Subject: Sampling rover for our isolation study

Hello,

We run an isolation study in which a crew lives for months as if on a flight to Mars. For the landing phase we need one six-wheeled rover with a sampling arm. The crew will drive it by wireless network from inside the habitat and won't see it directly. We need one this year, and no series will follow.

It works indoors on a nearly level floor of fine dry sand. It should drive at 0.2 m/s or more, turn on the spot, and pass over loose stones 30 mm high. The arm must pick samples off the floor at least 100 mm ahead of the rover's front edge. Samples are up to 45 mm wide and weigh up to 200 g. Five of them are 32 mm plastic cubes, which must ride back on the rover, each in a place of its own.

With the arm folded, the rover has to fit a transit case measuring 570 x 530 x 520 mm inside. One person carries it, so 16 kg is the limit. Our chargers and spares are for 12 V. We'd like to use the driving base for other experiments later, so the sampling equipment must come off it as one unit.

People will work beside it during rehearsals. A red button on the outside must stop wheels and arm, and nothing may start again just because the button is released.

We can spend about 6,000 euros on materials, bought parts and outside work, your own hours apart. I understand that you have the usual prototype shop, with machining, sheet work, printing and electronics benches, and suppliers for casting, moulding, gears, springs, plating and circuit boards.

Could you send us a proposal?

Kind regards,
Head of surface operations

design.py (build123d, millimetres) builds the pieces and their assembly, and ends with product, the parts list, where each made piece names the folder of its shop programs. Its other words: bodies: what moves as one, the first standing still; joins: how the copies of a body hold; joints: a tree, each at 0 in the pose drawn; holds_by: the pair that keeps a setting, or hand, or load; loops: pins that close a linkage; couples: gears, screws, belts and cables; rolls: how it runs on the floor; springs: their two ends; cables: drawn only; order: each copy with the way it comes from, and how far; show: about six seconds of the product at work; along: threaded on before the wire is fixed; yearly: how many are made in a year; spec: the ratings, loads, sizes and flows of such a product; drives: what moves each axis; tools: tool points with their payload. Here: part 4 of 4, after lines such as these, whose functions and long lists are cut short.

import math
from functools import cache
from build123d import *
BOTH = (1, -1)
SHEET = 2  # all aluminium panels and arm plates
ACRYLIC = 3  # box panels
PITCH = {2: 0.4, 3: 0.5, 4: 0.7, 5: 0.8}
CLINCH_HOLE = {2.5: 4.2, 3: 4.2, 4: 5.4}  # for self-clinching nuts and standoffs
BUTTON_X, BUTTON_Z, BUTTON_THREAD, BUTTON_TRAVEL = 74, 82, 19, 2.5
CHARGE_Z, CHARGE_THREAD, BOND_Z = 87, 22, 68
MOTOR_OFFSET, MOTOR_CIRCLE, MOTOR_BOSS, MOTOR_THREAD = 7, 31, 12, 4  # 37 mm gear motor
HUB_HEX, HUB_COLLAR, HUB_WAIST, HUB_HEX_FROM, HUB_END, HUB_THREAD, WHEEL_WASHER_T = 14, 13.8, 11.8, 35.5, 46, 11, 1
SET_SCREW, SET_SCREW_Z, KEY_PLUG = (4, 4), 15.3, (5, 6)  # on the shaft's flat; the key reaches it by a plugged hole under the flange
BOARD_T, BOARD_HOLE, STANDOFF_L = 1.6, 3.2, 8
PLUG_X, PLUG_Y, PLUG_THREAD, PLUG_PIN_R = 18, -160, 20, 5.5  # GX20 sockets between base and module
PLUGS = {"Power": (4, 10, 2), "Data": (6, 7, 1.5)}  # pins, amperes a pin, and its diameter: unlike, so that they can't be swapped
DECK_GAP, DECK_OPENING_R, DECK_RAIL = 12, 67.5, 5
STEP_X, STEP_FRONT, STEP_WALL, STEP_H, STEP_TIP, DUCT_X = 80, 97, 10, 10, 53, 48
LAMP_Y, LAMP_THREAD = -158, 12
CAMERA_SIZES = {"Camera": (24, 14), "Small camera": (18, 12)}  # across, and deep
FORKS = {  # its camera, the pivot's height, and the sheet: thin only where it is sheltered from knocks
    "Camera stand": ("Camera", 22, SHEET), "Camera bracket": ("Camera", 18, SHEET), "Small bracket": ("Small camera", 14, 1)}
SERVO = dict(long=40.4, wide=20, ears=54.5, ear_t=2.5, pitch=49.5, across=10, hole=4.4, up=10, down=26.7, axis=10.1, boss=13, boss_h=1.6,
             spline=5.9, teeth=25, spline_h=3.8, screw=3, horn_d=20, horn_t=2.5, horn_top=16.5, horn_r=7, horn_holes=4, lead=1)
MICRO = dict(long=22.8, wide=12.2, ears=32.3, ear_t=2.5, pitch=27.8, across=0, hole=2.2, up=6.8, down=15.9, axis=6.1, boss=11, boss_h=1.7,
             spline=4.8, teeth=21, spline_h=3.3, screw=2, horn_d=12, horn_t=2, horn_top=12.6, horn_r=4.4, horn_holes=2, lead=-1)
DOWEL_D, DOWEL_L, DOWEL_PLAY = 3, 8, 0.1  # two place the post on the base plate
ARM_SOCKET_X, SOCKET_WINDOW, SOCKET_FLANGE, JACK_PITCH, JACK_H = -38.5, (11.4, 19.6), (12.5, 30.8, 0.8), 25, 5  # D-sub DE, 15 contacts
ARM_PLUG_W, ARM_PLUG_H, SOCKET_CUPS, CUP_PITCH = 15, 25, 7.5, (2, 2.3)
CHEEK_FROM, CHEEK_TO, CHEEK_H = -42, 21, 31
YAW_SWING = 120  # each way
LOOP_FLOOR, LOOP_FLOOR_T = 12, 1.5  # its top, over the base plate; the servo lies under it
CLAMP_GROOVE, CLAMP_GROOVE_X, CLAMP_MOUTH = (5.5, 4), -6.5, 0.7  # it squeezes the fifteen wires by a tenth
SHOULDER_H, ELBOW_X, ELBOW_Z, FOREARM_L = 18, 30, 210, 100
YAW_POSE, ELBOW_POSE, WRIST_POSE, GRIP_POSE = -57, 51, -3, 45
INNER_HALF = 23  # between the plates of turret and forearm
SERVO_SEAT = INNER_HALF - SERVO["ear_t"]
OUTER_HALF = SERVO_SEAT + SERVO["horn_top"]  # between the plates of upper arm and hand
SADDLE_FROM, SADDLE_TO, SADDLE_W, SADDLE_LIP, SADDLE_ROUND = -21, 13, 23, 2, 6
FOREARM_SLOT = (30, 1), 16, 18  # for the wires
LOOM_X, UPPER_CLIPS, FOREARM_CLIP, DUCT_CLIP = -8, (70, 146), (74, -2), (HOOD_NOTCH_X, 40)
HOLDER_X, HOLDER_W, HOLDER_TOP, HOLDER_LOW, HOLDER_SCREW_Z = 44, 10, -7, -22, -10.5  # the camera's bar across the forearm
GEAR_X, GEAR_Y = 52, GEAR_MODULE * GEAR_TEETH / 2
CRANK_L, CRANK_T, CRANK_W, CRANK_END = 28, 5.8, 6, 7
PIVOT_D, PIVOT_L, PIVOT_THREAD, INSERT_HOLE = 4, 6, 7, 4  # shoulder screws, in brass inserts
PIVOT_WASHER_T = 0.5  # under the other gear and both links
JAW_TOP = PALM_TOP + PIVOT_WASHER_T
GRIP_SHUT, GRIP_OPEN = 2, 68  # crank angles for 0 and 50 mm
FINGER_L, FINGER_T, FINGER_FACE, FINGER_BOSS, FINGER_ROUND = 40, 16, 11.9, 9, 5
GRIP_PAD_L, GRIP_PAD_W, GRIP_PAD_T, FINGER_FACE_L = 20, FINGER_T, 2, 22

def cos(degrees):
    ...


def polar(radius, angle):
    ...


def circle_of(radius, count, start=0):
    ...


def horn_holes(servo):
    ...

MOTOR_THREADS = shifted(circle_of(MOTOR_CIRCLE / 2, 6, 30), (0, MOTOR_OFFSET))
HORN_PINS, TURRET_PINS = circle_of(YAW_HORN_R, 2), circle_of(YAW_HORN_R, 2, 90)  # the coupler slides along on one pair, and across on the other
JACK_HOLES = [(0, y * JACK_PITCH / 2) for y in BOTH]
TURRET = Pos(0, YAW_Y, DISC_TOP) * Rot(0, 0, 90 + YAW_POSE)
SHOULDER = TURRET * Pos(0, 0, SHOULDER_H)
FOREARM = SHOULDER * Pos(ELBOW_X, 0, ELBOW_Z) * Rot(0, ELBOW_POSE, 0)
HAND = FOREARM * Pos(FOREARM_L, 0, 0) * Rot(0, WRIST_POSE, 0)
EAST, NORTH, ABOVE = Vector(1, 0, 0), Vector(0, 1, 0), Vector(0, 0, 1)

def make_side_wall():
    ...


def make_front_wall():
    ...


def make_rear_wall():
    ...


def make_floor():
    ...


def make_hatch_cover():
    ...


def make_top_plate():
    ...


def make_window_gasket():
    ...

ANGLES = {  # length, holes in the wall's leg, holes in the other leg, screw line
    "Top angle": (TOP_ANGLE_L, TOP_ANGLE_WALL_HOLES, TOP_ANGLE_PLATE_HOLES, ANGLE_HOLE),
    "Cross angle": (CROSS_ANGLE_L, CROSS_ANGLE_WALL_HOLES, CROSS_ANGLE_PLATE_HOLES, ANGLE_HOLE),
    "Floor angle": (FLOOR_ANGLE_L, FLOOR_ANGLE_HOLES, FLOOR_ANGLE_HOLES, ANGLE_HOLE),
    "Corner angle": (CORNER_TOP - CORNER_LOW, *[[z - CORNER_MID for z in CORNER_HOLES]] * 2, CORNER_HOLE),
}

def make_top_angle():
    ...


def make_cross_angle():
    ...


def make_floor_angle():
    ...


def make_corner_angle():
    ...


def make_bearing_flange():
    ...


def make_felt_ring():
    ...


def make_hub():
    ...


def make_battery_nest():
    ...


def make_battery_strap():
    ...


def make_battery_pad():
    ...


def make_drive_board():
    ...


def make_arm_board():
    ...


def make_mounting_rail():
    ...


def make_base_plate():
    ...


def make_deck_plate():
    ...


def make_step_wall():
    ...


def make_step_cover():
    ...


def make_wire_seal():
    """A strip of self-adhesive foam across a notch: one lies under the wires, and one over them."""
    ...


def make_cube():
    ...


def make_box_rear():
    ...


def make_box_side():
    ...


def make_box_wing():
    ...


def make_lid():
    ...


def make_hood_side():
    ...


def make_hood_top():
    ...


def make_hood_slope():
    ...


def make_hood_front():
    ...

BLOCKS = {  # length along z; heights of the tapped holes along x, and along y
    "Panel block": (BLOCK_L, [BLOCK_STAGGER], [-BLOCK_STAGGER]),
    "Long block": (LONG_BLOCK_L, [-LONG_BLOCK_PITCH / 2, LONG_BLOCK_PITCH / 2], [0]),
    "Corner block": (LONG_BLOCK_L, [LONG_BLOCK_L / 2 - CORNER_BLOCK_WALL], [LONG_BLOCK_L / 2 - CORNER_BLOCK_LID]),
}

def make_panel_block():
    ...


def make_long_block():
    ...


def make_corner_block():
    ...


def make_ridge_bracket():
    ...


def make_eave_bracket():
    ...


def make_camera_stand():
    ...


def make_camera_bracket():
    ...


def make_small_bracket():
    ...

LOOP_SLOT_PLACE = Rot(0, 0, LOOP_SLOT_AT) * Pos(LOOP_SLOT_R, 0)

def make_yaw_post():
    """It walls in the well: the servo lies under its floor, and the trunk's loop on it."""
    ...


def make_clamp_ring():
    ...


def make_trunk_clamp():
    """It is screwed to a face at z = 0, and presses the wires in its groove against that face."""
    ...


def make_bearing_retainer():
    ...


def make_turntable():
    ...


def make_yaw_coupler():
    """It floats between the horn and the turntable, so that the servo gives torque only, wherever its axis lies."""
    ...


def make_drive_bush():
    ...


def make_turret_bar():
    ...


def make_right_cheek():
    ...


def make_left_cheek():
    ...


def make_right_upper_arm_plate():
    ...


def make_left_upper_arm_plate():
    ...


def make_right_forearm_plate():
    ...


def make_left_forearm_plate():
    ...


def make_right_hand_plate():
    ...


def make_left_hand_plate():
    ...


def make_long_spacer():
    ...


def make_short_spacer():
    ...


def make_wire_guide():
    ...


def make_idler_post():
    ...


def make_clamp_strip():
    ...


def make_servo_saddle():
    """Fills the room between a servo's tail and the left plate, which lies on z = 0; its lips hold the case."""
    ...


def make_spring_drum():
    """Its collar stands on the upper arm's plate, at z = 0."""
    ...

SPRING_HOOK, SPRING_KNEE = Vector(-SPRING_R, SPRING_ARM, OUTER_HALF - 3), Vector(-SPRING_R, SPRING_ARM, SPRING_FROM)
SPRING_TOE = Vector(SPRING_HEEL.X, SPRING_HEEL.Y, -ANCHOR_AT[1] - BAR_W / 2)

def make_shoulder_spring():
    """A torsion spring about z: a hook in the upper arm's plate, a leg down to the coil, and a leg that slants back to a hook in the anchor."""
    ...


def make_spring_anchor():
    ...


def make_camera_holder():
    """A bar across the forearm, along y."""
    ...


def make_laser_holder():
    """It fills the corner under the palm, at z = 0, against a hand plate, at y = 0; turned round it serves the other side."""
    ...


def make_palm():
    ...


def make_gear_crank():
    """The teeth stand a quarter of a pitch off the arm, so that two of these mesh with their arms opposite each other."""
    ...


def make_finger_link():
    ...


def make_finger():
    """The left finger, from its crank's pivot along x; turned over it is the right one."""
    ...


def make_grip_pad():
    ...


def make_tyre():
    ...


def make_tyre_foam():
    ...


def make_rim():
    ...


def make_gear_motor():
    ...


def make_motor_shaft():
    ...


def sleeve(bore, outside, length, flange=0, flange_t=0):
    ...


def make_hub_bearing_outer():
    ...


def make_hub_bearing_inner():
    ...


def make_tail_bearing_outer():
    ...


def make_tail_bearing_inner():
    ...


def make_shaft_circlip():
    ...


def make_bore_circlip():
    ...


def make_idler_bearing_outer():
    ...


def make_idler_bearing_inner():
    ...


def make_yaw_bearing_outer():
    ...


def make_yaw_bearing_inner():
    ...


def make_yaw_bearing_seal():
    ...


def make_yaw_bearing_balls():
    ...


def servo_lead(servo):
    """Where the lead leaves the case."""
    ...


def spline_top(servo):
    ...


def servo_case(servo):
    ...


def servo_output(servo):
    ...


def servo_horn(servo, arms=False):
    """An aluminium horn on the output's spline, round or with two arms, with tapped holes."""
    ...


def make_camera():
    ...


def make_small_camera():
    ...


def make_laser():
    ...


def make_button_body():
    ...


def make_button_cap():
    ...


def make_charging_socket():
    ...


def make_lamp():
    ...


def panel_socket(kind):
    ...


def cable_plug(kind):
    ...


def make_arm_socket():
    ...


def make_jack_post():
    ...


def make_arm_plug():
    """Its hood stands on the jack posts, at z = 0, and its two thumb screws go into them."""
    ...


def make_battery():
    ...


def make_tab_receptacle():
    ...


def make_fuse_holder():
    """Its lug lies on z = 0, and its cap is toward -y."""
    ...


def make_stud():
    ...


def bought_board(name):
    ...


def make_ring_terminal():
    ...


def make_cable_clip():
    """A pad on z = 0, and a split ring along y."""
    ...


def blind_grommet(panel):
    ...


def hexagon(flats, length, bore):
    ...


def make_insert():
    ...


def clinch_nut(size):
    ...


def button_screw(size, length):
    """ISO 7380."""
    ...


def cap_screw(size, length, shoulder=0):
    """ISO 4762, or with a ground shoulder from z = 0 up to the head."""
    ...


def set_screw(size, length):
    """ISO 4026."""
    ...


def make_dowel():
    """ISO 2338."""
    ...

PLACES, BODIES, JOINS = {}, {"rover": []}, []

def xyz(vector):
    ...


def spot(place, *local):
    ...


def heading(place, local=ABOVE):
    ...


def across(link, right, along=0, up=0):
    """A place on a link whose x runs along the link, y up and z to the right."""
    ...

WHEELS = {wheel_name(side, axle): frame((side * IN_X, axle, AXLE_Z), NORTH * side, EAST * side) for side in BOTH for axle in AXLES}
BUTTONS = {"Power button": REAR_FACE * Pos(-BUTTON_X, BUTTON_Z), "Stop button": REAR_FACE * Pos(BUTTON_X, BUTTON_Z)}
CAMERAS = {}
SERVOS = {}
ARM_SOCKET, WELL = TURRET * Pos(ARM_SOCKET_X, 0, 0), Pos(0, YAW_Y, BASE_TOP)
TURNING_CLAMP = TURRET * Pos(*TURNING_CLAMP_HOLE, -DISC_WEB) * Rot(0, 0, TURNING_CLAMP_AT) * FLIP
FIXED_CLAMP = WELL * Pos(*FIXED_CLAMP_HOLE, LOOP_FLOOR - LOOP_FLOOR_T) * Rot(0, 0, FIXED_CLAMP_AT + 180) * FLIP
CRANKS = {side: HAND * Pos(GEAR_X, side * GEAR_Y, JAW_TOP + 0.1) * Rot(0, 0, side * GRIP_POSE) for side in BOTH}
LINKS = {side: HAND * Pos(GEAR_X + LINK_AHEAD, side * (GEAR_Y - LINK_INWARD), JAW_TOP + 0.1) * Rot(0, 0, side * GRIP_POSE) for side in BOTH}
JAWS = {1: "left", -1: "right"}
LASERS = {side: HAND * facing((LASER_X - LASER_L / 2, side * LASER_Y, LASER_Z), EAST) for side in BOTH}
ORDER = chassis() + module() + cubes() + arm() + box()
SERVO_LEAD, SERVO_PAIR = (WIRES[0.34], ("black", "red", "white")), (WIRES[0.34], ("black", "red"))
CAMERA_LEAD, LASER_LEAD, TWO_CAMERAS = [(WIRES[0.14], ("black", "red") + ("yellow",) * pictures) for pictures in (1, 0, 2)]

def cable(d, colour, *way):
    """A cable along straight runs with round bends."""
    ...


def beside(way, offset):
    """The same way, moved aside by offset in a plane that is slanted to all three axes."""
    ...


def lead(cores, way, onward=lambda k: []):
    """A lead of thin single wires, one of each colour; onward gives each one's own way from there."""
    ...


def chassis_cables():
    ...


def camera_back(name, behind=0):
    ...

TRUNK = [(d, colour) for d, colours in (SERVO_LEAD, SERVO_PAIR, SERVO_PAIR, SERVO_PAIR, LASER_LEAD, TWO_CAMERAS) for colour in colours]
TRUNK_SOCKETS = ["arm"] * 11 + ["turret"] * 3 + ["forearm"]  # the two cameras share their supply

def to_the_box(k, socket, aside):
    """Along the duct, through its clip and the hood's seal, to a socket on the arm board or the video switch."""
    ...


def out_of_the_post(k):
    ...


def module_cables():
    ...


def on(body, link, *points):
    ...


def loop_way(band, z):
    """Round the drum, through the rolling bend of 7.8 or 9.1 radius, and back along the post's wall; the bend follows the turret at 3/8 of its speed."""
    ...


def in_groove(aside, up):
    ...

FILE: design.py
def trunk_cables():
    """Fifteen wires from the turntable's socket to the clamp beside it, which takes all pull off their solder cups. From there they are laced into two flat
    bands that stand on edge on the post's floor, and roll without twisting; then they go down its slot to the second clamp, and out by the notch."""
    cables = []
    for k, ((d, colour), socket) in enumerate(zip(TRUNK, TRUNK_SOCKETS)):
        cup_x, cup_y = (k % 3 - 1) * CUP_PITCH[0], (2 - k // 3) * CUP_PITCH[1]
        out, up = (k // 4 - 1.75 + k % 2 / 2) * 1.2, 0.65 + k % 4 * 0.9  # its place where the wires run as one bundle
        way = on("turret", ARM_SOCKET, (cup_x, cup_y, -SOCKET_CUPS), (cup_x, cup_y, -12.7 - cup_y / 4))
        way += on("turret", TURRET, (*polar(32.5 + out, 208), up - 14)) + on("turret", TURNING_CLAMP, *in_groove(out, up))
        way += loop_way(k % 2, LOOP_FLOOR + sum(below for below, _ in TRUNK[k % 2:k:2]) + d / 2)
        way += on("rover", WELL * LOOP_SLOT_PLACE, (out, 7, LOOP_FLOOR + 1 + up), (out, -7, LOOP_FLOOR - LOOP_FLOOR_T - CLAMP_GROOVE[1] + up))
        way += on("rover", FIXED_CLAMP, *in_groove(-out, up)) + on("rover", WELL, (*polar(37 + out, -20), 3 + up))
        cables.append(cable(d, colour, *way, *out_of_the_post(3 + k), *to_the_box(3 + k, socket, {"arm": k - 5, "turret": k - 12, "forearm": 0}[socket])))
    return cables


def arm_cables():
    """Eight leads run as one loom from the arm's plug up the left plates, and leave it one by one."""
    lane, top = (INNER_HALF + SHEET + OUTER_HALF) / 2, SOCKET_FLANGE[2] + JACK_H + ARM_PLUG_H
    under_post = on("turret", TURRET, (ARM_SOCKET_X, 0, top), (ARM_SOCKET_X, 0, top + 9), (ARM_SOCKET_X + 2, lane, top + 9), (ARM_SOCKET_X + 12, lane, 8), (8, lane, 8))
    # The loom passes in front of the shoulder's post and over the elbow's, each with slack for the joint's whole range.
    upper = under_post[:-1] + on("turret", TURRET, (13, lane, 8)) + on("upper arm", SHOULDER, (12, lane, 14), (LOOM_X, lane, 54), (LOOM_X, lane, 184), (4, lane, 212))
    fore = upper + on("upper arm", SHOULDER, (ELBOW_X + 2, lane, ELBOW_Z + 13)) + on("forearm", FOREARM, (13, lane, 8))

    def forearm_points(*points):
        return on("forearm", FOREARM, *points)

    def to_the_hand(dy, dz):
        way = forearm_points((50, lane, 5), *[(FOREARM_CLIP[0] + x, lane, FOREARM_CLIP[1]) for x in (-10, 8)], (FOREARM_L - 8, lane, -14)) + on("hand", HAND, (8, lane, -19))
        return [(body, point + heading(HAND, Vector(0, dy, dz))) for body, point in way]

    def laser_back(side):
        return [("hand", spot(LASERS[side], 0, 0, -back)) for back in (7, 0)]

    lead_y, slot_x = SERVO["down"] - SERVO_SEAT - 4, FOREARM_SLOT[0][0]
    turn_out, past_saddle, inside = SERVO["axis"] + 5.5, SADDLE_W / 2 + 2.3, 16
    wires = [  # cores, its way in the loom, and its way from there
        (SERVO_LEAD, under_post, on("turret", SHOULDER, (CHEEK_TO + 6, lane, -5), (CHEEK_TO + 6, lead_y, 0), (SERVO["axis"], lead_y, 0))),
        (CAMERA_LEAD, under_post, on("turret", TURRET, (CHEEK_TO + 10, lane, 7)) + [("turret", camera_back("turret", back)) for back in (9, 0)]),
        (SERVO_LEAD, fore, forearm_points((slot_x - 4, lane, -4), (slot_x - 4, inside, -4), (slot_x - 4, inside - 2, -past_saddle), (-turn_out, inside - 2, -past_saddle),
                                          (-turn_out, lead_y, 0), (-SERVO["axis"], lead_y, 0))),
        (CAMERA_LEAD, fore, forearm_points((slot_x - 4, lane, 5), (slot_x - 4, 8, 5), (HOLDER_X - CAMERAS["forearm"][1] / 2, 8, 5))),
        (LASER_LEAD, fore, to_the_hand(1.5, 1.2) + laser_back(1)),
        (LASER_LEAD, fore, to_the_hand(-1.5, 1.2) + on("hand", HAND, (23, lane - 4, -14), (24, 6 - lane, -14)) + laser_back(-1)),
        (SERVO_LEAD, fore, forearm_points((slot_x + 3, lane, 6), (slot_x + 3, inside, 6), (66, inside, 6), (76, inside, past_saddle), (FOREARM_L + turn_out, inside, past_saddle),
                                          (FOREARM_L + turn_out, lead_y, 0), (FOREARM_L + SERVO["axis"], lead_y, 0))),
        (SERVO_LEAD, fore, to_the_hand(0, -1.2) + on("hand", HAND, (27, lane, -18))
         + [("hand", spot(SERVOS["gripper"], *Vector(servo_lead(MICRO)) - EAST * back)) for back in (8, 0)]),
    ]
    return [wire for (cores, shared, own), offset in zip(wires, circle_of(2, len(wires))) for wire in lead(cores, beside(shared, offset) + own)]


# ======== The product

BUTTON_SCREWS = [(2.5, 6), (3, 5), (3, 6), (3, 8), (3, 10), (3, 12), (3, 16), (3, 20), (3, 25), (3, 30), (4, 10), (4, 12)]
CAP_SCREWS = [(2, 4), (2, 5), (2, 8), (5, 12)]


def copies(piece, shape):
    return [place * shape for place in PLACES[piece]]


if __name__ == "__main__":
    assembly = Compound(children=[
        *copies("Floor", make_floor()),  # Floor
        *copies("Clinch standoff", sleeve(3, CLINCH_HOLE[3], STANDOFF_L)),  # Clinch standoff
        *copies("Drive board", make_drive_board()),  # Drive board
        *copies("Battery nest", make_battery_nest()),  # Battery nest
        *copies("Battery", make_battery()),  # Battery
        *copies("Battery strap", make_battery_strap()),  # Battery strap
        *copies("Clinch nut M4", clinch_nut(4)),  # Clinch nut M4
        *copies("Battery pad", make_battery_pad()),  # Battery pad
        *copies("Stud M3x8", make_stud()),  # Stud M3x8
        *copies("Fuse holder", make_fuse_holder()),  # Fuse holder
        *copies("Tab receptacle", make_tab_receptacle()),  # Tab receptacle
        *copies("Side wall", make_side_wall()),  # Side wall
        *copies("Top angle", make_top_angle()),  # Top angle
        *copies("Floor angle", make_floor_angle()),  # Floor angle
        *copies("Corner angle", make_corner_angle()),  # Corner angle
        *copies("Gear motor", make_gear_motor()),  # Gear motor
        *copies("Gear motor shaft", make_motor_shaft()),  # Gear motor shaft
        *copies("Bearing flange", make_bearing_flange()),  # Bearing flange
        *copies("Tail bearing outer ring", make_tail_bearing_outer()),  # Tail bearing outer ring
        *copies("Tail bearing inner ring", make_tail_bearing_inner()),  # Tail bearing inner ring
        *copies("Hub bearing outer ring", make_hub_bearing_outer()),  # Hub bearing outer ring
        *copies("Hub bearing inner ring", make_hub_bearing_inner()),  # Hub bearing inner ring
        *copies("Felt ring", make_felt_ring()),  # Felt ring
        *copies("Hub", make_hub()),  # Hub
        *copies("Shaft circlip", make_shaft_circlip()),  # Shaft circlip
        *copies("Bore circlip", make_bore_circlip()),  # Bore circlip
        *copies("Rear wall", make_rear_wall()),  # Rear wall
        *copies("Cross angle", make_cross_angle()),  # Cross angle
        *copies("Power button", make_button_body()),  # Power button
        *copies("Power button cap", make_button_cap()),  # Power button cap
        *copies("Button nut", hexagon(22, 3, BUTTON_THREAD)),  # Button nut
        *copies("Stop button", make_button_body()),  # Stop button
        *copies("Stop button cap", make_button_cap()),  # Stop button cap
        *copies("Clinch nut M3", clinch_nut(3)),  # Clinch nut M3
        *copies("Ring terminal", make_ring_terminal()),  # Ring terminal
        *copies("Nut M3", hexagon(5.5, 2.4, 3)),  # Nut M3
        *copies("Charging socket", make_charging_socket()),  # Charging socket
        *copies("Charging socket nut", hexagon(26, 4, CHARGE_THREAD)),  # Charging socket nut
        *copies("Front wall", make_front_wall()),  # Front wall
        *copies("Top plate", make_top_plate()),  # Top plate
        *copies("Power socket", panel_socket("Power")),  # Power socket
        *copies("Data socket", panel_socket("Data")),  # Data socket
        *copies("Module socket nut", hexagon(23, 2, PLUG_THREAD)),  # Module socket nut
        *copies("Hatch cover", make_hatch_cover()),  # Hatch cover
        *copies("Rim", make_rim()),  # Rim
        *copies("Tyre", make_tyre()),  # Tyre
        *copies("Tyre foam", make_tyre_foam()),  # Tyre foam
        *copies("Washer M5", sleeve(5.3, 10, WHEEL_WASHER_T)),  # Washer M5
        *copies("Base plate", make_base_plate()),  # Base plate
        *copies("Computer standoff", sleeve(2.5, CLINCH_HOLE[2.5], STANDOFF_L)),  # Computer standoff
        *copies("Grommet", blind_grommet(SHEET)),  # Grommet
        *copies("Cable clip", make_cable_clip()),  # Cable clip
        *copies("Servo", servo_case(SERVO)),  # Servo
        *copies("Servo output", servo_output(SERVO)),  # Servo output
        *copies("Clamp strip", make_clamp_strip()),  # Clamp strip
        *copies("Servo horn", servo_horn(SERVO)),  # Servo horn
        *copies("Deck standoff", hexagon(5.5, DECK_GAP, 3)),  # Deck standoff
        *copies("Panel block", make_panel_block()),  # Panel block
        *copies("Camera bracket", make_camera_bracket()),  # Camera bracket
        *copies("Camera", make_camera()),  # Camera
        *copies("Small bracket", make_small_bracket()),  # Small bracket
        *copies("Small camera", make_small_camera()),  # Small camera
        *copies("Deck plate", make_deck_plate()),  # Deck plate
        *copies("Yaw horn", servo_horn(SERVO, arms=True)),  # Yaw horn
        *copies("Yaw coupler", make_yaw_coupler()),  # Yaw coupler
        *copies("Drive bush", make_drive_bush()),  # Drive bush
        *copies("Trunk clamp", make_trunk_clamp()),  # Trunk clamp
        *copies("Turntable", make_turntable()),  # Turntable
        *copies("Arm socket", make_arm_socket()),  # Arm socket
        *copies("Jack post", make_jack_post()),  # Jack post
        *copies("Turret bar", make_turret_bar()),  # Turret bar
        *copies("Clamp ring", make_clamp_ring()),  # Clamp ring
        *copies("Yaw bearing outer ring", make_yaw_bearing_outer()),  # Yaw bearing outer ring
        *copies("Yaw bearing inner ring", make_yaw_bearing_inner()),  # Yaw bearing inner ring
        *copies("Yaw bearing balls", make_yaw_bearing_balls()),  # Yaw bearing balls
        *copies("Bearing retainer", make_bearing_retainer()),  # Bearing retainer
        *copies("Yaw bearing seal", make_yaw_bearing_seal()),  # Yaw bearing seal
        *copies("Yaw post", make_yaw_post()),  # Yaw post
        *copies("Dowel", make_dowel()),  # Dowel
        *copies("Wire seal", make_wire_seal()),  # Wire seal
        *copies("Arm board", make_arm_board()),  # Arm board
        *copies("Computer", bought_board("Computer")),  # Computer
        *copies("Video switch", bought_board("Video switch")),  # Video switch
        *copies("Radio", bought_board("Radio")),  # Radio
        *copies("Servo converter", bought_board("Servo converter")),  # Servo converter
        *copies("Logic converter", bought_board("Logic converter")),  # Logic converter
        *copies("Window gasket", make_window_gasket()),  # Window gasket
        *copies("Mounting rail", make_mounting_rail()),  # Mounting rail
        *copies("Power plug", cable_plug("Power")),  # Power plug
        *copies("Data plug", cable_plug("Data")),  # Data plug
        *copies("Step wall", make_step_wall()),  # Step wall
        *copies("Step spacer", sleeve(3.2, 6, STEP_H)),  # Step spacer
        *copies("Step cover", make_step_cover()),  # Step cover
        *copies("Red cube", make_cube()),  # Red cube
        *copies("Pale blue cube", make_cube()),  # Pale blue cube
        *copies("Sky blue cube", make_cube()),  # Sky blue cube
        *copies("Yellow cube", make_cube()),  # Yellow cube
        *copies("Dark blue cube", make_cube()),  # Dark blue cube
        *copies("Right cheek", make_right_cheek()),  # Right cheek
        *copies("Shoulder servo", servo_case(SERVO)),  # Shoulder servo
        *copies("Shoulder servo output", servo_output(SERVO)),  # Shoulder servo output
        *copies("Shoulder servo horn", servo_horn(SERVO)),  # Shoulder servo horn
        *copies("Servo saddle", make_servo_saddle()),  # Servo saddle
        *copies("Insert M3", make_insert()),  # Insert M3
        *copies("Left cheek", make_left_cheek()),  # Left cheek
        *copies("Right upper arm plate", make_right_upper_arm_plate()),  # Right upper arm plate
        *copies("Right forearm plate", make_right_forearm_plate()),  # Right forearm plate
        *copies("Camera holder", make_camera_holder()),  # Camera holder
        *copies("Laser holder", make_laser_holder()),  # Laser holder
        *copies("Laser", make_laser()),  # Laser
        *copies("Short spacer", make_short_spacer()),  # Short spacer
        *copies("Left forearm plate", make_left_forearm_plate()),  # Left forearm plate
        *copies("Palm", make_palm()),  # Palm
        *copies("Gripper servo", servo_case(MICRO)),  # Gripper servo
        *copies("Gripper servo output", servo_output(MICRO)),  # Gripper servo output
        *copies("Gripper servo horn", servo_horn(MICRO)),  # Gripper servo horn
        *copies("Washer M3", sleeve(3.2, 7, PIVOT_WASHER_T)),  # Washer M3
        *copies("Gear crank", make_gear_crank()),  # Gear crank
        *copies("Finger link", make_finger_link()),  # Finger link
        *copies("Shoulder screw", cap_screw(3, PIVOT_THREAD, PIVOT_L)),  # Shoulder screw
        *copies("Finger", make_finger()),  # Finger
        *copies("Grip pad", make_grip_pad()),  # Grip pad
        *copies("Right hand plate", make_right_hand_plate()),  # Right hand plate
        *copies("Long spacer", make_long_spacer()),  # Long spacer
        *copies("Left hand plate", make_left_hand_plate()),  # Left hand plate
        *copies("Idler post", make_idler_post()),  # Idler post
        *copies("Idler bearing outer ring", make_idler_bearing_outer()),  # Idler bearing outer ring
        *copies("Idler bearing inner ring", make_idler_bearing_inner()),  # Idler bearing inner ring
        *copies("Wire guide", make_wire_guide()),  # Wire guide
        *copies("Left upper arm plate", make_left_upper_arm_plate()),  # Left upper arm plate
        *copies("Shoulder spring", make_shoulder_spring()),  # Shoulder spring
        *copies("Spring anchor", make_spring_anchor()),  # Spring anchor
        *copies("Spring drum", make_spring_drum()),  # Spring drum
        *copies("Arm plug", make_arm_plug()),  # Arm plug
        *copies("Box rear", make_box_rear()),  # Box rear
        *copies("Long block", make_long_block()),  # Long block
        *copies("Corner block", make_corner_block()),  # Corner block
        *copies("Hood side", make_hood_side()),  # Hood side
        *copies("Box wing", make_box_wing()),  # Box wing
        *copies("Box side", make_box_side()),  # Box side
        *copies("Hood front", make_hood_front()),  # Hood front
        *copies("Eave bracket", make_eave_bracket()),  # Eave bracket
        *copies("Hood slope", make_hood_slope()),  # Hood slope
        *copies("Ridge bracket", make_ridge_bracket()),  # Ridge bracket
        *copies("Hood top", make_hood_top()),  # Hood top
        *copies("Lid", make_lid()),  # Lid
        *copies("Lid grommet", blind_grommet(ACRYLIC)),  # Lid grommet
        *copies("Lamp", make_lamp()),  # Lamp
        *copies("Lamp nut", hexagon(15, 3, LAMP_THREAD)),  # Lamp nut
        *copies("Camera stand", make_camera_stand()),  # Camera stand
        *copies("Screw M2x4", cap_screw(2, 4)),  # Screw M2x4
        *copies("Screw M2x5", cap_screw(2, 5)),  # Screw M2x5
        *copies("Screw M2x8", cap_screw(2, 8)),  # Screw M2x8
        *copies("Screw M2.5x6", button_screw(2.5, 6)),  # Screw M2.5x6
        *copies("Screw M3x5", button_screw(3, 5)),  # Screw M3x5
        *copies("Screw M3x6", button_screw(3, 6)),  # Screw M3x6
        *copies("Screw M3x8", button_screw(3, 8)),  # Screw M3x8
        *copies("Screw M3x10", button_screw(3, 10)),  # Screw M3x10
        *copies("Screw M3x12", button_screw(3, 12)),  # Screw M3x12
        *copies("Screw M3x16", button_screw(3, 16)),  # Screw M3x16
        *copies("Screw M3x20", button_screw(3, 20)),  # Screw M3x20
        *copies("Screw M3x25", button_screw(3, 25)),  # Screw M3x25
        *copies("Screw M3x30", button_screw(3, 30)),  # Screw M3x30
        *copies("Screw M4x10", button_screw(4, 10)),  # Screw M4x10
        *copies("Screw M4x12", button_screw(4, 12)),  # Screw M4x12
        *copies("Screw M5x12", cap_screw(5, 12)),  # Screw M5x12
        *copies("Black screw M3x5", button_screw(3, 5)),  # Black screw M3x5
        *copies("Black screw M3x8", button_screw(3, 8)),  # Black screw M3x8
        *copies("Set screw M4x4", set_screw(*SET_SCREW)),  # Set screw M4x4
        *copies("Set screw M5x6", set_screw(*KEY_PLUG)),  # Set screw M5x6
    ])

SHEET_ALUMINIUM, BAR_ALUMINIUM, ANGLE_ALUMINIUM, ACETAL = "aluminium 5052-H32", "aluminium 6061-T6", "aluminium 6063-T6", "acetal (POM)"
GREY, PALE, BLACK, GLOSS = "#9c9d96 aluminium", "#d5d2c8 aluminium", "#17181a anodised", "#111111 plastic"

MADE = [  # material, finish, pieces
    (SHEET_ALUMINIUM, GREY, ["Side wall", "Front wall", "Rear wall", "Floor", "Hatch cover"]),
    (SHEET_ALUMINIUM, PALE, ["Top plate"]),
    (SHEET_ALUMINIUM, "aluminium", ["Battery strap", "Mounting rail", "Ridge bracket", "Eave bracket", "Clamp ring", "Clamp strip"]),
    (SHEET_ALUMINIUM, BLACK, ["Base plate", "Deck plate", *FORKS, "Right cheek", "Left cheek", "Right upper arm plate",
                              "Left upper arm plate", "Right forearm plate", "Left forearm plate", "Right hand plate", "Left hand plate"]),
    (ANGLE_ALUMINIUM, "aluminium", list(ANGLES)),
    (BAR_ALUMINIUM, "aluminium", ["Bearing flange", *BLOCKS, "Yaw post", "Bearing retainer", "Idler post", "Spring drum"]),
    (BAR_ALUMINIUM, BLACK, ["Turntable", "Turret bar", "Long spacer", "Short spacer", "Wire guide", "Spring anchor"]),
    ("free-cutting steel 11SMnPb30", "zinc steel", ["Hub"]),
    ("stainless steel 303", "stainless steel", ["Drive bush"]),
    ("spring steel", "zinc steel", ["Shoulder spring"]),
    ("acrylic", GLOSS, ["Step wall", "Step cover", "Box rear", "Box side", "Box wing", "Lid", "Hood side", "Hood top", "Hood slope", "Hood front"]),
    (ACETAL, "black plastic", ["Battery nest", "Yaw coupler", "Palm", "Gear crank", "Finger link"]),
    ("ABS", "black plastic", ["Camera holder", "Laser holder"]),
    ("ABS", "white plastic", ["Finger"]),
    ("PETG", "#24549c plastic", ["Servo saddle", "Trunk clamp"]),
    ("rubber", "black rubber", ["Grip pad"]),
    ("foam", "black foam", ["Battery pad", "Wire seal", "Window gasket"]),
    ("felt", "grey felt", ["Felt ring"]),
    ("FR4", "green plastic", ["Drive board", "Arm board"]),
]
CUBE_COLOURS = {"red": "#b8351f", "pale blue": "#b9c4e8", "sky blue": "#7c93d8", "yellow": "#d9b832", "dark blue": "#2b3591"}


def thread(male, d, pitch, start, end):
    return {"male": male, "d": d, "pitch": pitch, "from": xyz(start), "to": xyz(end)}


def along_z(male, d, pitch, start, end, points=((0, 0),)):
    return [thread(male, d, pitch, (x, y, start), (x, y, end)) for x, y in points]


def bought(name, material, finish, grams, threads=None):
    return {"bought": name, "material": material, "finish": finish, "grams": grams, **({"threads": threads} if threads else {})}


def servo_pieces(piece, name, servo, grams):
    size, top, face = servo["screw"], spline_top(servo), servo["horn_top"]
    return {piece: bought(name, "PA6-GF30", "black plastic", grams[0]),
            f"{piece} output": bought(name, "brass", "brass", grams[1], along_z(False, size, PITCH[size], top, top - servo["spline_h"] - 2)),
            f"{piece} horn": bought(name, "aluminium", BLACK, grams[2], along_z(False, size, PITCH[size], face, face - servo["horn_t"], horn_holes(servo)))}


GEAR_MOTOR, WHEEL = "gear motor 37 mm, 12 V, 35 rpm, 0.7 N m, with encoder", "model truck wheel 145 x 76, tyre and foam glued on its rim, 14 mm hexagon"
YAW_BEARING, IDLER_BEARING = "thin section bearing 100 x 116 x 8, four-point, sealed on both sides", "flanged ball bearing F693ZZ, 3 x 8 x 4"
BUTTON, CHARGER = "latching push button switch 19 mm, changeover contact, 24 V, 5 A", "DC charging socket 22 mm with dust cap, 12 V, 5 A"
SIGNAL_LAMP = "LED signal lamp 12 mm, red, 5 V, 20 mA"
ARM_CONNECTOR = "D-sub DE, 15 turned contacts, keyed, 5 A"
BOUGHT = {
    "Gear motor": bought(GEAR_MOTOR, "steel", "steel", 185, along_z(False, 3, PITCH[3], 0, -MOTOR_THREAD, MOTOR_THREADS)),
    "Gear motor shaft": bought(GEAR_MOTOR, "steel", "steel", 6),
    "Rim": bought(WHEEL, "PA6", "#e4e2ea plastic", 85),
    "Tyre": bought(WHEEL, "rubber", "#403c36 rubber", 215),
    "Tyre foam": bought(WHEEL, "foam", "grey foam", 12),
    "Hub bearing outer ring": {"bought": "BEARING 6901"},
    "Hub bearing inner ring": {"bought": "BEARING 6901"},
    "Tail bearing outer ring": {"bought": "BEARING 6800"},
    "Tail bearing inner ring": {"bought": "BEARING 6800"},
    "Shaft circlip": {**bought("shaft circlip DIN 471 12 x 1, groove 11.5 x 1.1", "spring steel", "blackened spring steel", 0.496), "flexible": True},
    "Bore circlip": {**bought("bore circlip DIN 472 24 x 1.2, groove 25.2 x 1.3", "spring steel", "blackened spring steel", 1.381), "flexible": True},
    "Idler bearing outer ring": bought(IDLER_BEARING, "steel", "steel", 0.6),
    "Idler bearing inner ring": bought(IDLER_BEARING, "steel", "steel", 0.35),
    "Yaw bearing outer ring": bought(YAW_BEARING, "steel", "steel", 52.7),
    "Yaw bearing inner ring": bought(YAW_BEARING, "steel", "steel", 48.9),
    "Yaw bearing balls": bought(YAW_BEARING, "steel", "steel", 14.7),
    "Yaw bearing seal": bought(YAW_BEARING, "rubber", "black rubber", 0.8),
    **servo_pieces("Servo", "serial bus servo with position read-back and aluminium horn, standard size, 7.4 V, 270 deg, 3.2 N m", SERVO, (63.8, 1.2, 2.4)),
    **servo_pieces("Shoulder servo", "serial bus servo with position read-back and aluminium horn, standard size, 7.4 V, 180 deg, 4.4 N m", SERVO, (70, 1.2, 2.4)),
    **servo_pieces("Gripper servo", "serial bus servo with position read-back and aluminium horn, micro size, steel gears, 7.4 V, 0.8 N m", MICRO, (21, 0.8, 0.6)),
    "Yaw horn": bought("aluminium servo horn with two arms, 25 teeth, M3 holes 32 apart", "aluminium", BLACK, 2.7,
                       along_z(False, 3, PITCH[3], SERVO["horn_top"], SERVO["horn_top"] - SERVO["horn_t"], HORN_PINS)),
    "Battery": bought("sealed lead battery 12 V 7 Ah, 151 x 65 x 94", "ABS", "black plastic", 2100),
    "Tab receptacle": bought("flag receptacle for a 6.3 mm tab, fully insulated, 4 to 6 mm2", "PA6", "yellow plastic", 1.5),
    "Fuse holder": bought("in-line blade fuse holder with cap, lug and 4 mm2 leads, with a 30 A fuse", "PVC", "black plastic", 22),
    **{button: bought(BUTTON, "stainless steel", "steel", 18, along_z(True, BUTTON_THREAD, 1, 0, -16)) for button in BUTTONS},
    "Power button cap": bought(BUTTON, "PC", "#3f7a6a plastic", 2),
    "Stop button cap": bought(BUTTON, "PC", "#b3261e plastic", 2),
    "Button nut": bought(f"thin panel nut M{BUTTON_THREAD} x 1", "brass", "nickel", 3.4, along_z(False, BUTTON_THREAD, 1, 0, 3)),
    "Charging socket": bought(CHARGER, "PA6", "black plastic", 16, along_z(True, CHARGE_THREAD, 1, 0, -26)),
    "Charging socket nut": bought(f"thin panel nut M{CHARGE_THREAD} x 1", "PA6", "black plastic", 1, along_z(False, CHARGE_THREAD, 1, 0, 4)),
    **{f"{kind} socket": bought(f"round panel socket M20 x 1, {pins} pins, keyed, {amps} A a pin", "zinc", "nickel", 19.3, along_z(True, PLUG_THREAD, 1, 0, 13))
       for kind, (pins, amps, _) in PLUGS.items()},
    "Module socket nut": bought(f"thin panel nut M{PLUG_THREAD} x 1", "brass", "nickel", 2.4, along_z(False, PLUG_THREAD, 1, 0, 2)),
    **{f"{kind} plug": bought(f"round cable plug M20 x 1, {pins} contacts, keyed, {amps} A a contact", "zinc", "nickel", 41, along_z(False, PLUG_THREAD, 1, 3.5, 12))
       for kind, (pins, amps, _) in PLUGS.items()},
    "Arm socket": bought(f"panel socket {ARM_CONNECTOR}", "PBT-GF30", "nickel", 6),
    "Jack post": bought("jack post for a D-sub, M3 inside and outside, 5 high", "brass", "nickel", 1.1,
                        along_z(True, 3, PITCH[3], 0, -8) + along_z(False, 3, PITCH[3], JACK_H, 0.5)),
    "Arm plug": bought(f"cable plug with low hood and thumb screws, {ARM_CONNECTOR}", "ABS", "black plastic", 18, along_z(True, 3, PITCH[3], 0, 1.5 - JACK_H, JACK_HOLES)),
    "Ring terminal": bought("insulated ring terminal 2.5 mm2, M3", "copper", "tin", 0.7),
    "Cable clip": bought("self-adhesive cable clip for a 7 mm bundle", "PA6", "black plastic", 0.5),
    "Lamp": bought(SIGNAL_LAMP, "PC", "#ff2a2a plastic", 4, along_z(True, LAMP_THREAD, 1, 0, -20)),
    "Lamp nut": bought(f"thin panel nut M{LAMP_THREAD} x 1", "brass", "nickel", 2, along_z(False, LAMP_THREAD, 1, 0, 3)),
    **{kind: bought(f"miniature video camera {width} x {width}, 120 deg lens, 5 V, 0.5 W", "ABS", "black plastic", width / 2 - 2,
                    [thread(False, 2, PITCH[2], (x * width / 2, 0, 0), (x * (width / 2 - 4), 0, 0)) for x in BOTH]) for kind, (width, _) in CAMERA_SIZES.items()},
    "Laser": bought("laser pointer module 6.5 x 18, red, 5 V, 1 mW", "brass", "brass", 3),
    "Computer": bought("single-board computer 85 x 56, four USB ports, 5 V, 5 W", "FR4", "green plastic", 46),
    "Video switch": bought("video switch and digitiser module, 6 inputs, USB, 5 V, 1 W", "FR4", "green plastic", 32),
    "Radio": bought("wireless network module 2.4 GHz, USB, 5 V, 1 W", "FR4", "blue plastic", 12),
    "Servo converter": bought("step-down converter module, 12 V to 7.4 V, 20 A", "FR4", "blue plastic", 70),
    "Logic converter": bought("step-down converter module, 12 V to 5 V, 3 A", "FR4", "blue plastic", 12),
    **{piece: {**bought(f"rubber grommet, blind, for a 12 mm hole, 12 x 8, {panel} mm panel", "rubber", "black rubber", grams), "flexible": True}
       for piece, panel, grams in (("Grommet", SHEET, 0.98), ("Lid grommet", ACRYLIC, 1.06))},
    "Deck standoff": bought("brass spacing post M3 x 12, tapped through, 5.5 across flats", "brass", "brass", 2.11,
                            along_z(False, 3, PITCH[3], 0, DECK_GAP)),
    "Step spacer": bought("aluminium round spacer M3 x 10, plain, outside 6", "aluminium", "aluminium", 0.55),
    "Shoulder screw": bought("shoulder screw 4 x 6, M3, socket head", "stainless steel", "steel", 1.7, along_z(True, 3, PITCH[3], 0, -PIVOT_THREAD)),
    **{f"{name.capitalize()} cube": {**bought("plastic sample cube, 32 mm", "ABS", f"{colour} plastic", 14), "prop": True} for name, colour in CUBE_COLOURS.items()},
    "Clinch standoff": {"bought": f"STANDOFF M3x{STANDOFF_L}"},
    "Computer standoff": {"bought": f"STANDOFF M2.5x{STANDOFF_L}"},
    "Stud M3x8": {"bought": "STUD M3x8"},
    "Clinch nut M3": {"bought": "CLINCH M3"},
    "Clinch nut M4": {"bought": "CLINCH M4"},
    "Insert M3": {"bought": "INSERT M3x6"},
    "Dowel": {"bought": f"ISO2338 {DOWEL_D}x{DOWEL_L}"},
    "Washer M3": {"bought": "ISO7089 M3", "finish": "stainless steel"},
    "Washer M5": {"bought": "ISO7089 M5", "finish": "stainless steel"},
    "Nut M3": {"bought": "ISO4032 M3", "finish": "stainless steel"},
    **{f"Screw M{size}x{length}": {"bought": f"{standard} M{size}x{length}", "finish": "stainless steel"}
       for standard, sizes in (("ISO7380", BUTTON_SCREWS), ("ISO4762", CAP_SCREWS)) for size, length in sizes},
    **{f"Black screw M3x{length}": {"bought": f"ISO7380 M3x{length}", "finish": "blackened steel"} for length in (5, 8)},
    **{f"Set screw M{size}x{length}": {"bought": f"ISO4026 M{size}x{length}", "finish": "blackened steel"} for size, length in (SET_SCREW, KEY_PLUG)},
}
PIECES = {piece: {"folder": piece.lower().replace(" ", "_"), "material": material, "finish": finish} for material, finish, pieces in MADE for piece in pieces}
PIECES["Shoulder spring"]["flexible"] = True


def hinge(name, on, moves, place, axis=ABOVE, span=None):
    return {"name": name, "type": "hinge", "on": on, "moves": moves, "at": xyz(place.position), "axis": xyz(heading(place, axis)), **({"range": span} if span else {})}


def drive(joint, fixed, moving, rated, peak, speed):
    return {"joint": joint, "by": [fixed, moving], "rated": rated, "peak": peak, "speed": speed}


WRIST_SWING, GRIP_SPAN = 90, [GRIP_POSE - GRIP_OPEN, GRIP_POSE - GRIP_SHUT]
FINGERTIPS = spot(HAND, GEAR_X + CRANK_L * cos(GRIP_POSE) + FINGER_L - GRIP_PAD_L / 2, 0, JAW_TOP - FINGER_T / 2)

product = {
    "name": "Six-wheeled sampling rover with arm",
    "yearly": 1,
    "pieces": {**PIECES, **BOUGHT},
    "bodies": BODIES,
    "joins": JOINS,
    "joints": [
        *[hinge(wheel, "rover", wheel, Pos(place.position), -EAST) for wheel, place in WHEELS.items()],
        hinge("yaw", "rover", "turret", TURRET, ABOVE, [-YAW_SWING - YAW_POSE, YAW_SWING - YAW_POSE]),
        hinge("shoulder", "turret", "upper arm", SHOULDER, NORTH, [-20, 92]),  # a degree further, the plates meet the turntable
        hinge("elbow", "upper arm", "forearm", FOREARM, NORTH, [-133, 32]),
        hinge("wrist", "forearm", "hand", HAND, NORTH, [-WRIST_SWING - WRIST_POSE, WRIST_SWING - WRIST_POSE]),
        hinge("gripper", "hand", "right crank", CRANKS[-1], ABOVE, GRIP_SPAN),
        hinge("left crank", "hand", "left crank", CRANKS[1]),
        *[hinge(f"{jaw} finger", f"{jaw} crank", f"{jaw} finger", CRANKS[side] * Pos(CRANK_L, 0)) for side, jaw in JAWS.items()],
        *[hinge(f"{jaw} link", "hand", f"{jaw} link", LINKS[side]) for side, jaw in JAWS.items()],
        *[{"name": button.lower(), "type": "slide", "on": "rover", "moves": button.lower(), "at": xyz(place.position), "axis": xyz(NORTH),
           "range": [0, BUTTON_TRAVEL], "holds_by": [f"{button}-1", f"{button} cap-1"]} for button, place in BUTTONS.items()],
    ],
    "loops": [{"between": [f"{jaw} link", f"{jaw} finger"], "at": xyz(spot(LINKS[side], CRANK_L, 0)), "axis": xyz(heading(HAND))} for side, jaw in JAWS.items()],
    "couples": [{"follows": "left crank", "drive": "gripper", "ratio": -1, "between": ["Gear crank-1", "Gear crank-2"]}],
    "springs": [{"copy": "Shoulder spring-1", "from": ["turret", xyz(spot(across(SHOULDER, 0), *SPRING_TOE))],
                 "to": ["upper arm", xyz(spot(across(SHOULDER, 0), *SPRING_HOOK))]}],
    "drives": [  # a servo is rated at a third of its stall torque; with the arm level, the spring gives the shoulder 0.85 N m more
        *[drive(wheel, f"Gear motor-{k}", f"Gear motor shaft-{k}", 0.7, 2, 210) for k, wheel in enumerate(WHEELS, 1)],
        drive("yaw", "Servo-1", "Servo output-1", 1.05, 3.2, 30),
        drive("shoulder", "Shoulder servo-1", "Shoulder servo output-1", 1.45, 4.4, 30),
        drive("elbow", "Servo-2", "Servo output-2", 1.05, 3.2, 45),
        drive("wrist", "Servo-3", "Servo output-3", 1.05, 3.2, 60),
        drive("gripper", "Gripper servo-1", "Gripper servo output-1", 0.27, 0.8, GRIP_OPEN - GRIP_SHUT),
    ],
    "tools": [{"on": "Palm-1", "at": xyz(FINGERTIPS), "payload_kg": 0.2}],
    "rolls": {"along": xyz(NORTH), "wheels": [[wheel, f"Tyre-{k}"] for k, wheel in enumerate(WHEELS, 1)]},
    # Rails
    #   12 V, 30 A: the battery, through the main fuse at its plus tab and 4 mm2 leads. All peaks together: wheels 12.6 A, arm 10.6 A, logic 1.3 A.
    #     The charging socket joins it through a 5 A fuse of its own. A green 2.5 mm2 wire bonds minus to the chassis.
    #   12 V logic, 3 A fuse: through the power button. It feeds the drive board's controller and, by two pins of the data plug, the logic converter.
    #   12 V drives, 30 A: through two relays in series. It feeds the six motor drivers and, by a 15 A fuse and two 10 A pins of the power plug each way,
    #     the servo converter.
    #   7.4 V, 20 A: the servo converter, to the arm board.  5 V, 3 A: the logic converter, to computer, radio, video switch and cameras.
    # Stop
    #   Both relays' coils are fed through the stop button's breaking contact, so that the button cuts wheels and arm by itself, even if the second relay
    #   has welded. If the first has, its resistor passes 2.9 A at most, and the controller, which reads the button, brakes the wheels.
    #   Releasing the button starts nothing: each coil returns through a transistor, which the controller turns off at a stop, and on only at the
    #   operator's command. The first relay then charges the rail through 4.7 ohms, at 2.9 A; the second bridges these once the rail is within 1 V of
    #   the battery, and makes under 20 A. The controller reads the rail, and won't start again after a weld. Without power the arm sinks against its
    #   gearing and its spring. The arm board stays alive on USB, reads back where each servo lies, and ramps from there.
    # The drive board's crimp plugs
    #   JST VH, for 0.5 to 1.25 mm2: the arm's four feeds (1.25 mm2, 5.3 A each), and charger, power button and the module's logic (0.5 mm2).
    #   JST XH, for up to 0.33 mm2: the stop button and the motors' cables (0.25 mm2).
    # Loads and inputs
    #   Six gear motors, 2.1 A peak each, and their encoders: a DRV8871 each on the drive board, by a six-core cable each.
    #   Yaw, shoulder, elbow and wrist servos, 3.4 A peak and a 4 A fuse each, and the gripper's, 1.8 A and a 2 A fuse: the arm board, by three 0.34 mm2
    #     wires each, which end in a keyed plug on the servo's case.
    #   The pair of lasers, and the lamp: two transistors on the arm board, behind a 0.2 A resettable fuse.
    # Six cameras: an input of the video switch each, by three wires. The front one shows jaws, sample and laser dots at the pick.
    #   Drive board (by four pins of the data plug), arm board, video switch and radio: a USB cable each from the computer.
    #   The arm's plug has 15 pins: four servo pairs, their bus, the lasers' pair, the cameras' pair and two pictures. Shared lines fork in its hood.
    "cables": chassis_cables() + module_cables() + trunk_cables() + arm_cables(),
    # Screws in metal take medium thread locker, except those through acrylic, which it would craze. A bearing flange's screws are tightened after its
    # hub's set screw, so that it centres on the motor's shaft.
    # The top plate's sockets are wired to the drive board on the bench. Its other plugs, and all fuses of the base, are reached through the hatch,
    # to which no lead is tied; with its plug drawn there, the battery comes out on the floor. The lid and the hood's slope open the box: the lid's
    # screws are all in the open, those of its front corners in the wings and the sides.
    # The turntable comes with its trunk, which is clamped at both ends of its loop before the post goes on, and is then laid in the post's notch and
    # along the open duct. The arm comes off by its plug, the cheeks' four screws and the spring's anchor.
    "order": ORDER,
    "show": [
        {"move": {"roll": 250}, "seconds": 1.2},
        {"move": {"yaw": -YAW_POSE, "elbow": -40, "gripper": GRIP_SPAN[0]}, "seconds": 1},
        {"move": {"shoulder": 84, "elbow": -45, "wrist": -WRIST_POSE}, "seconds": 1.4},
        {"move": {"gripper": 8}, "seconds": 0.5},
        {"move": {"shoulder": 10, "elbow": -25, "wrist": 55}, "seconds": 1.3},
        {"move": {"yaw": 85 - YAW_POSE, "shoulder": 15, "elbow": 14, "wrist": -WRIST_POSE}, "seconds": 1.3},
        {"move": {"gripper": GRIP_SPAN[0]}, "seconds": 0.4},
    ],
    "spec": {"grams": 12000, "volts": 12},
}
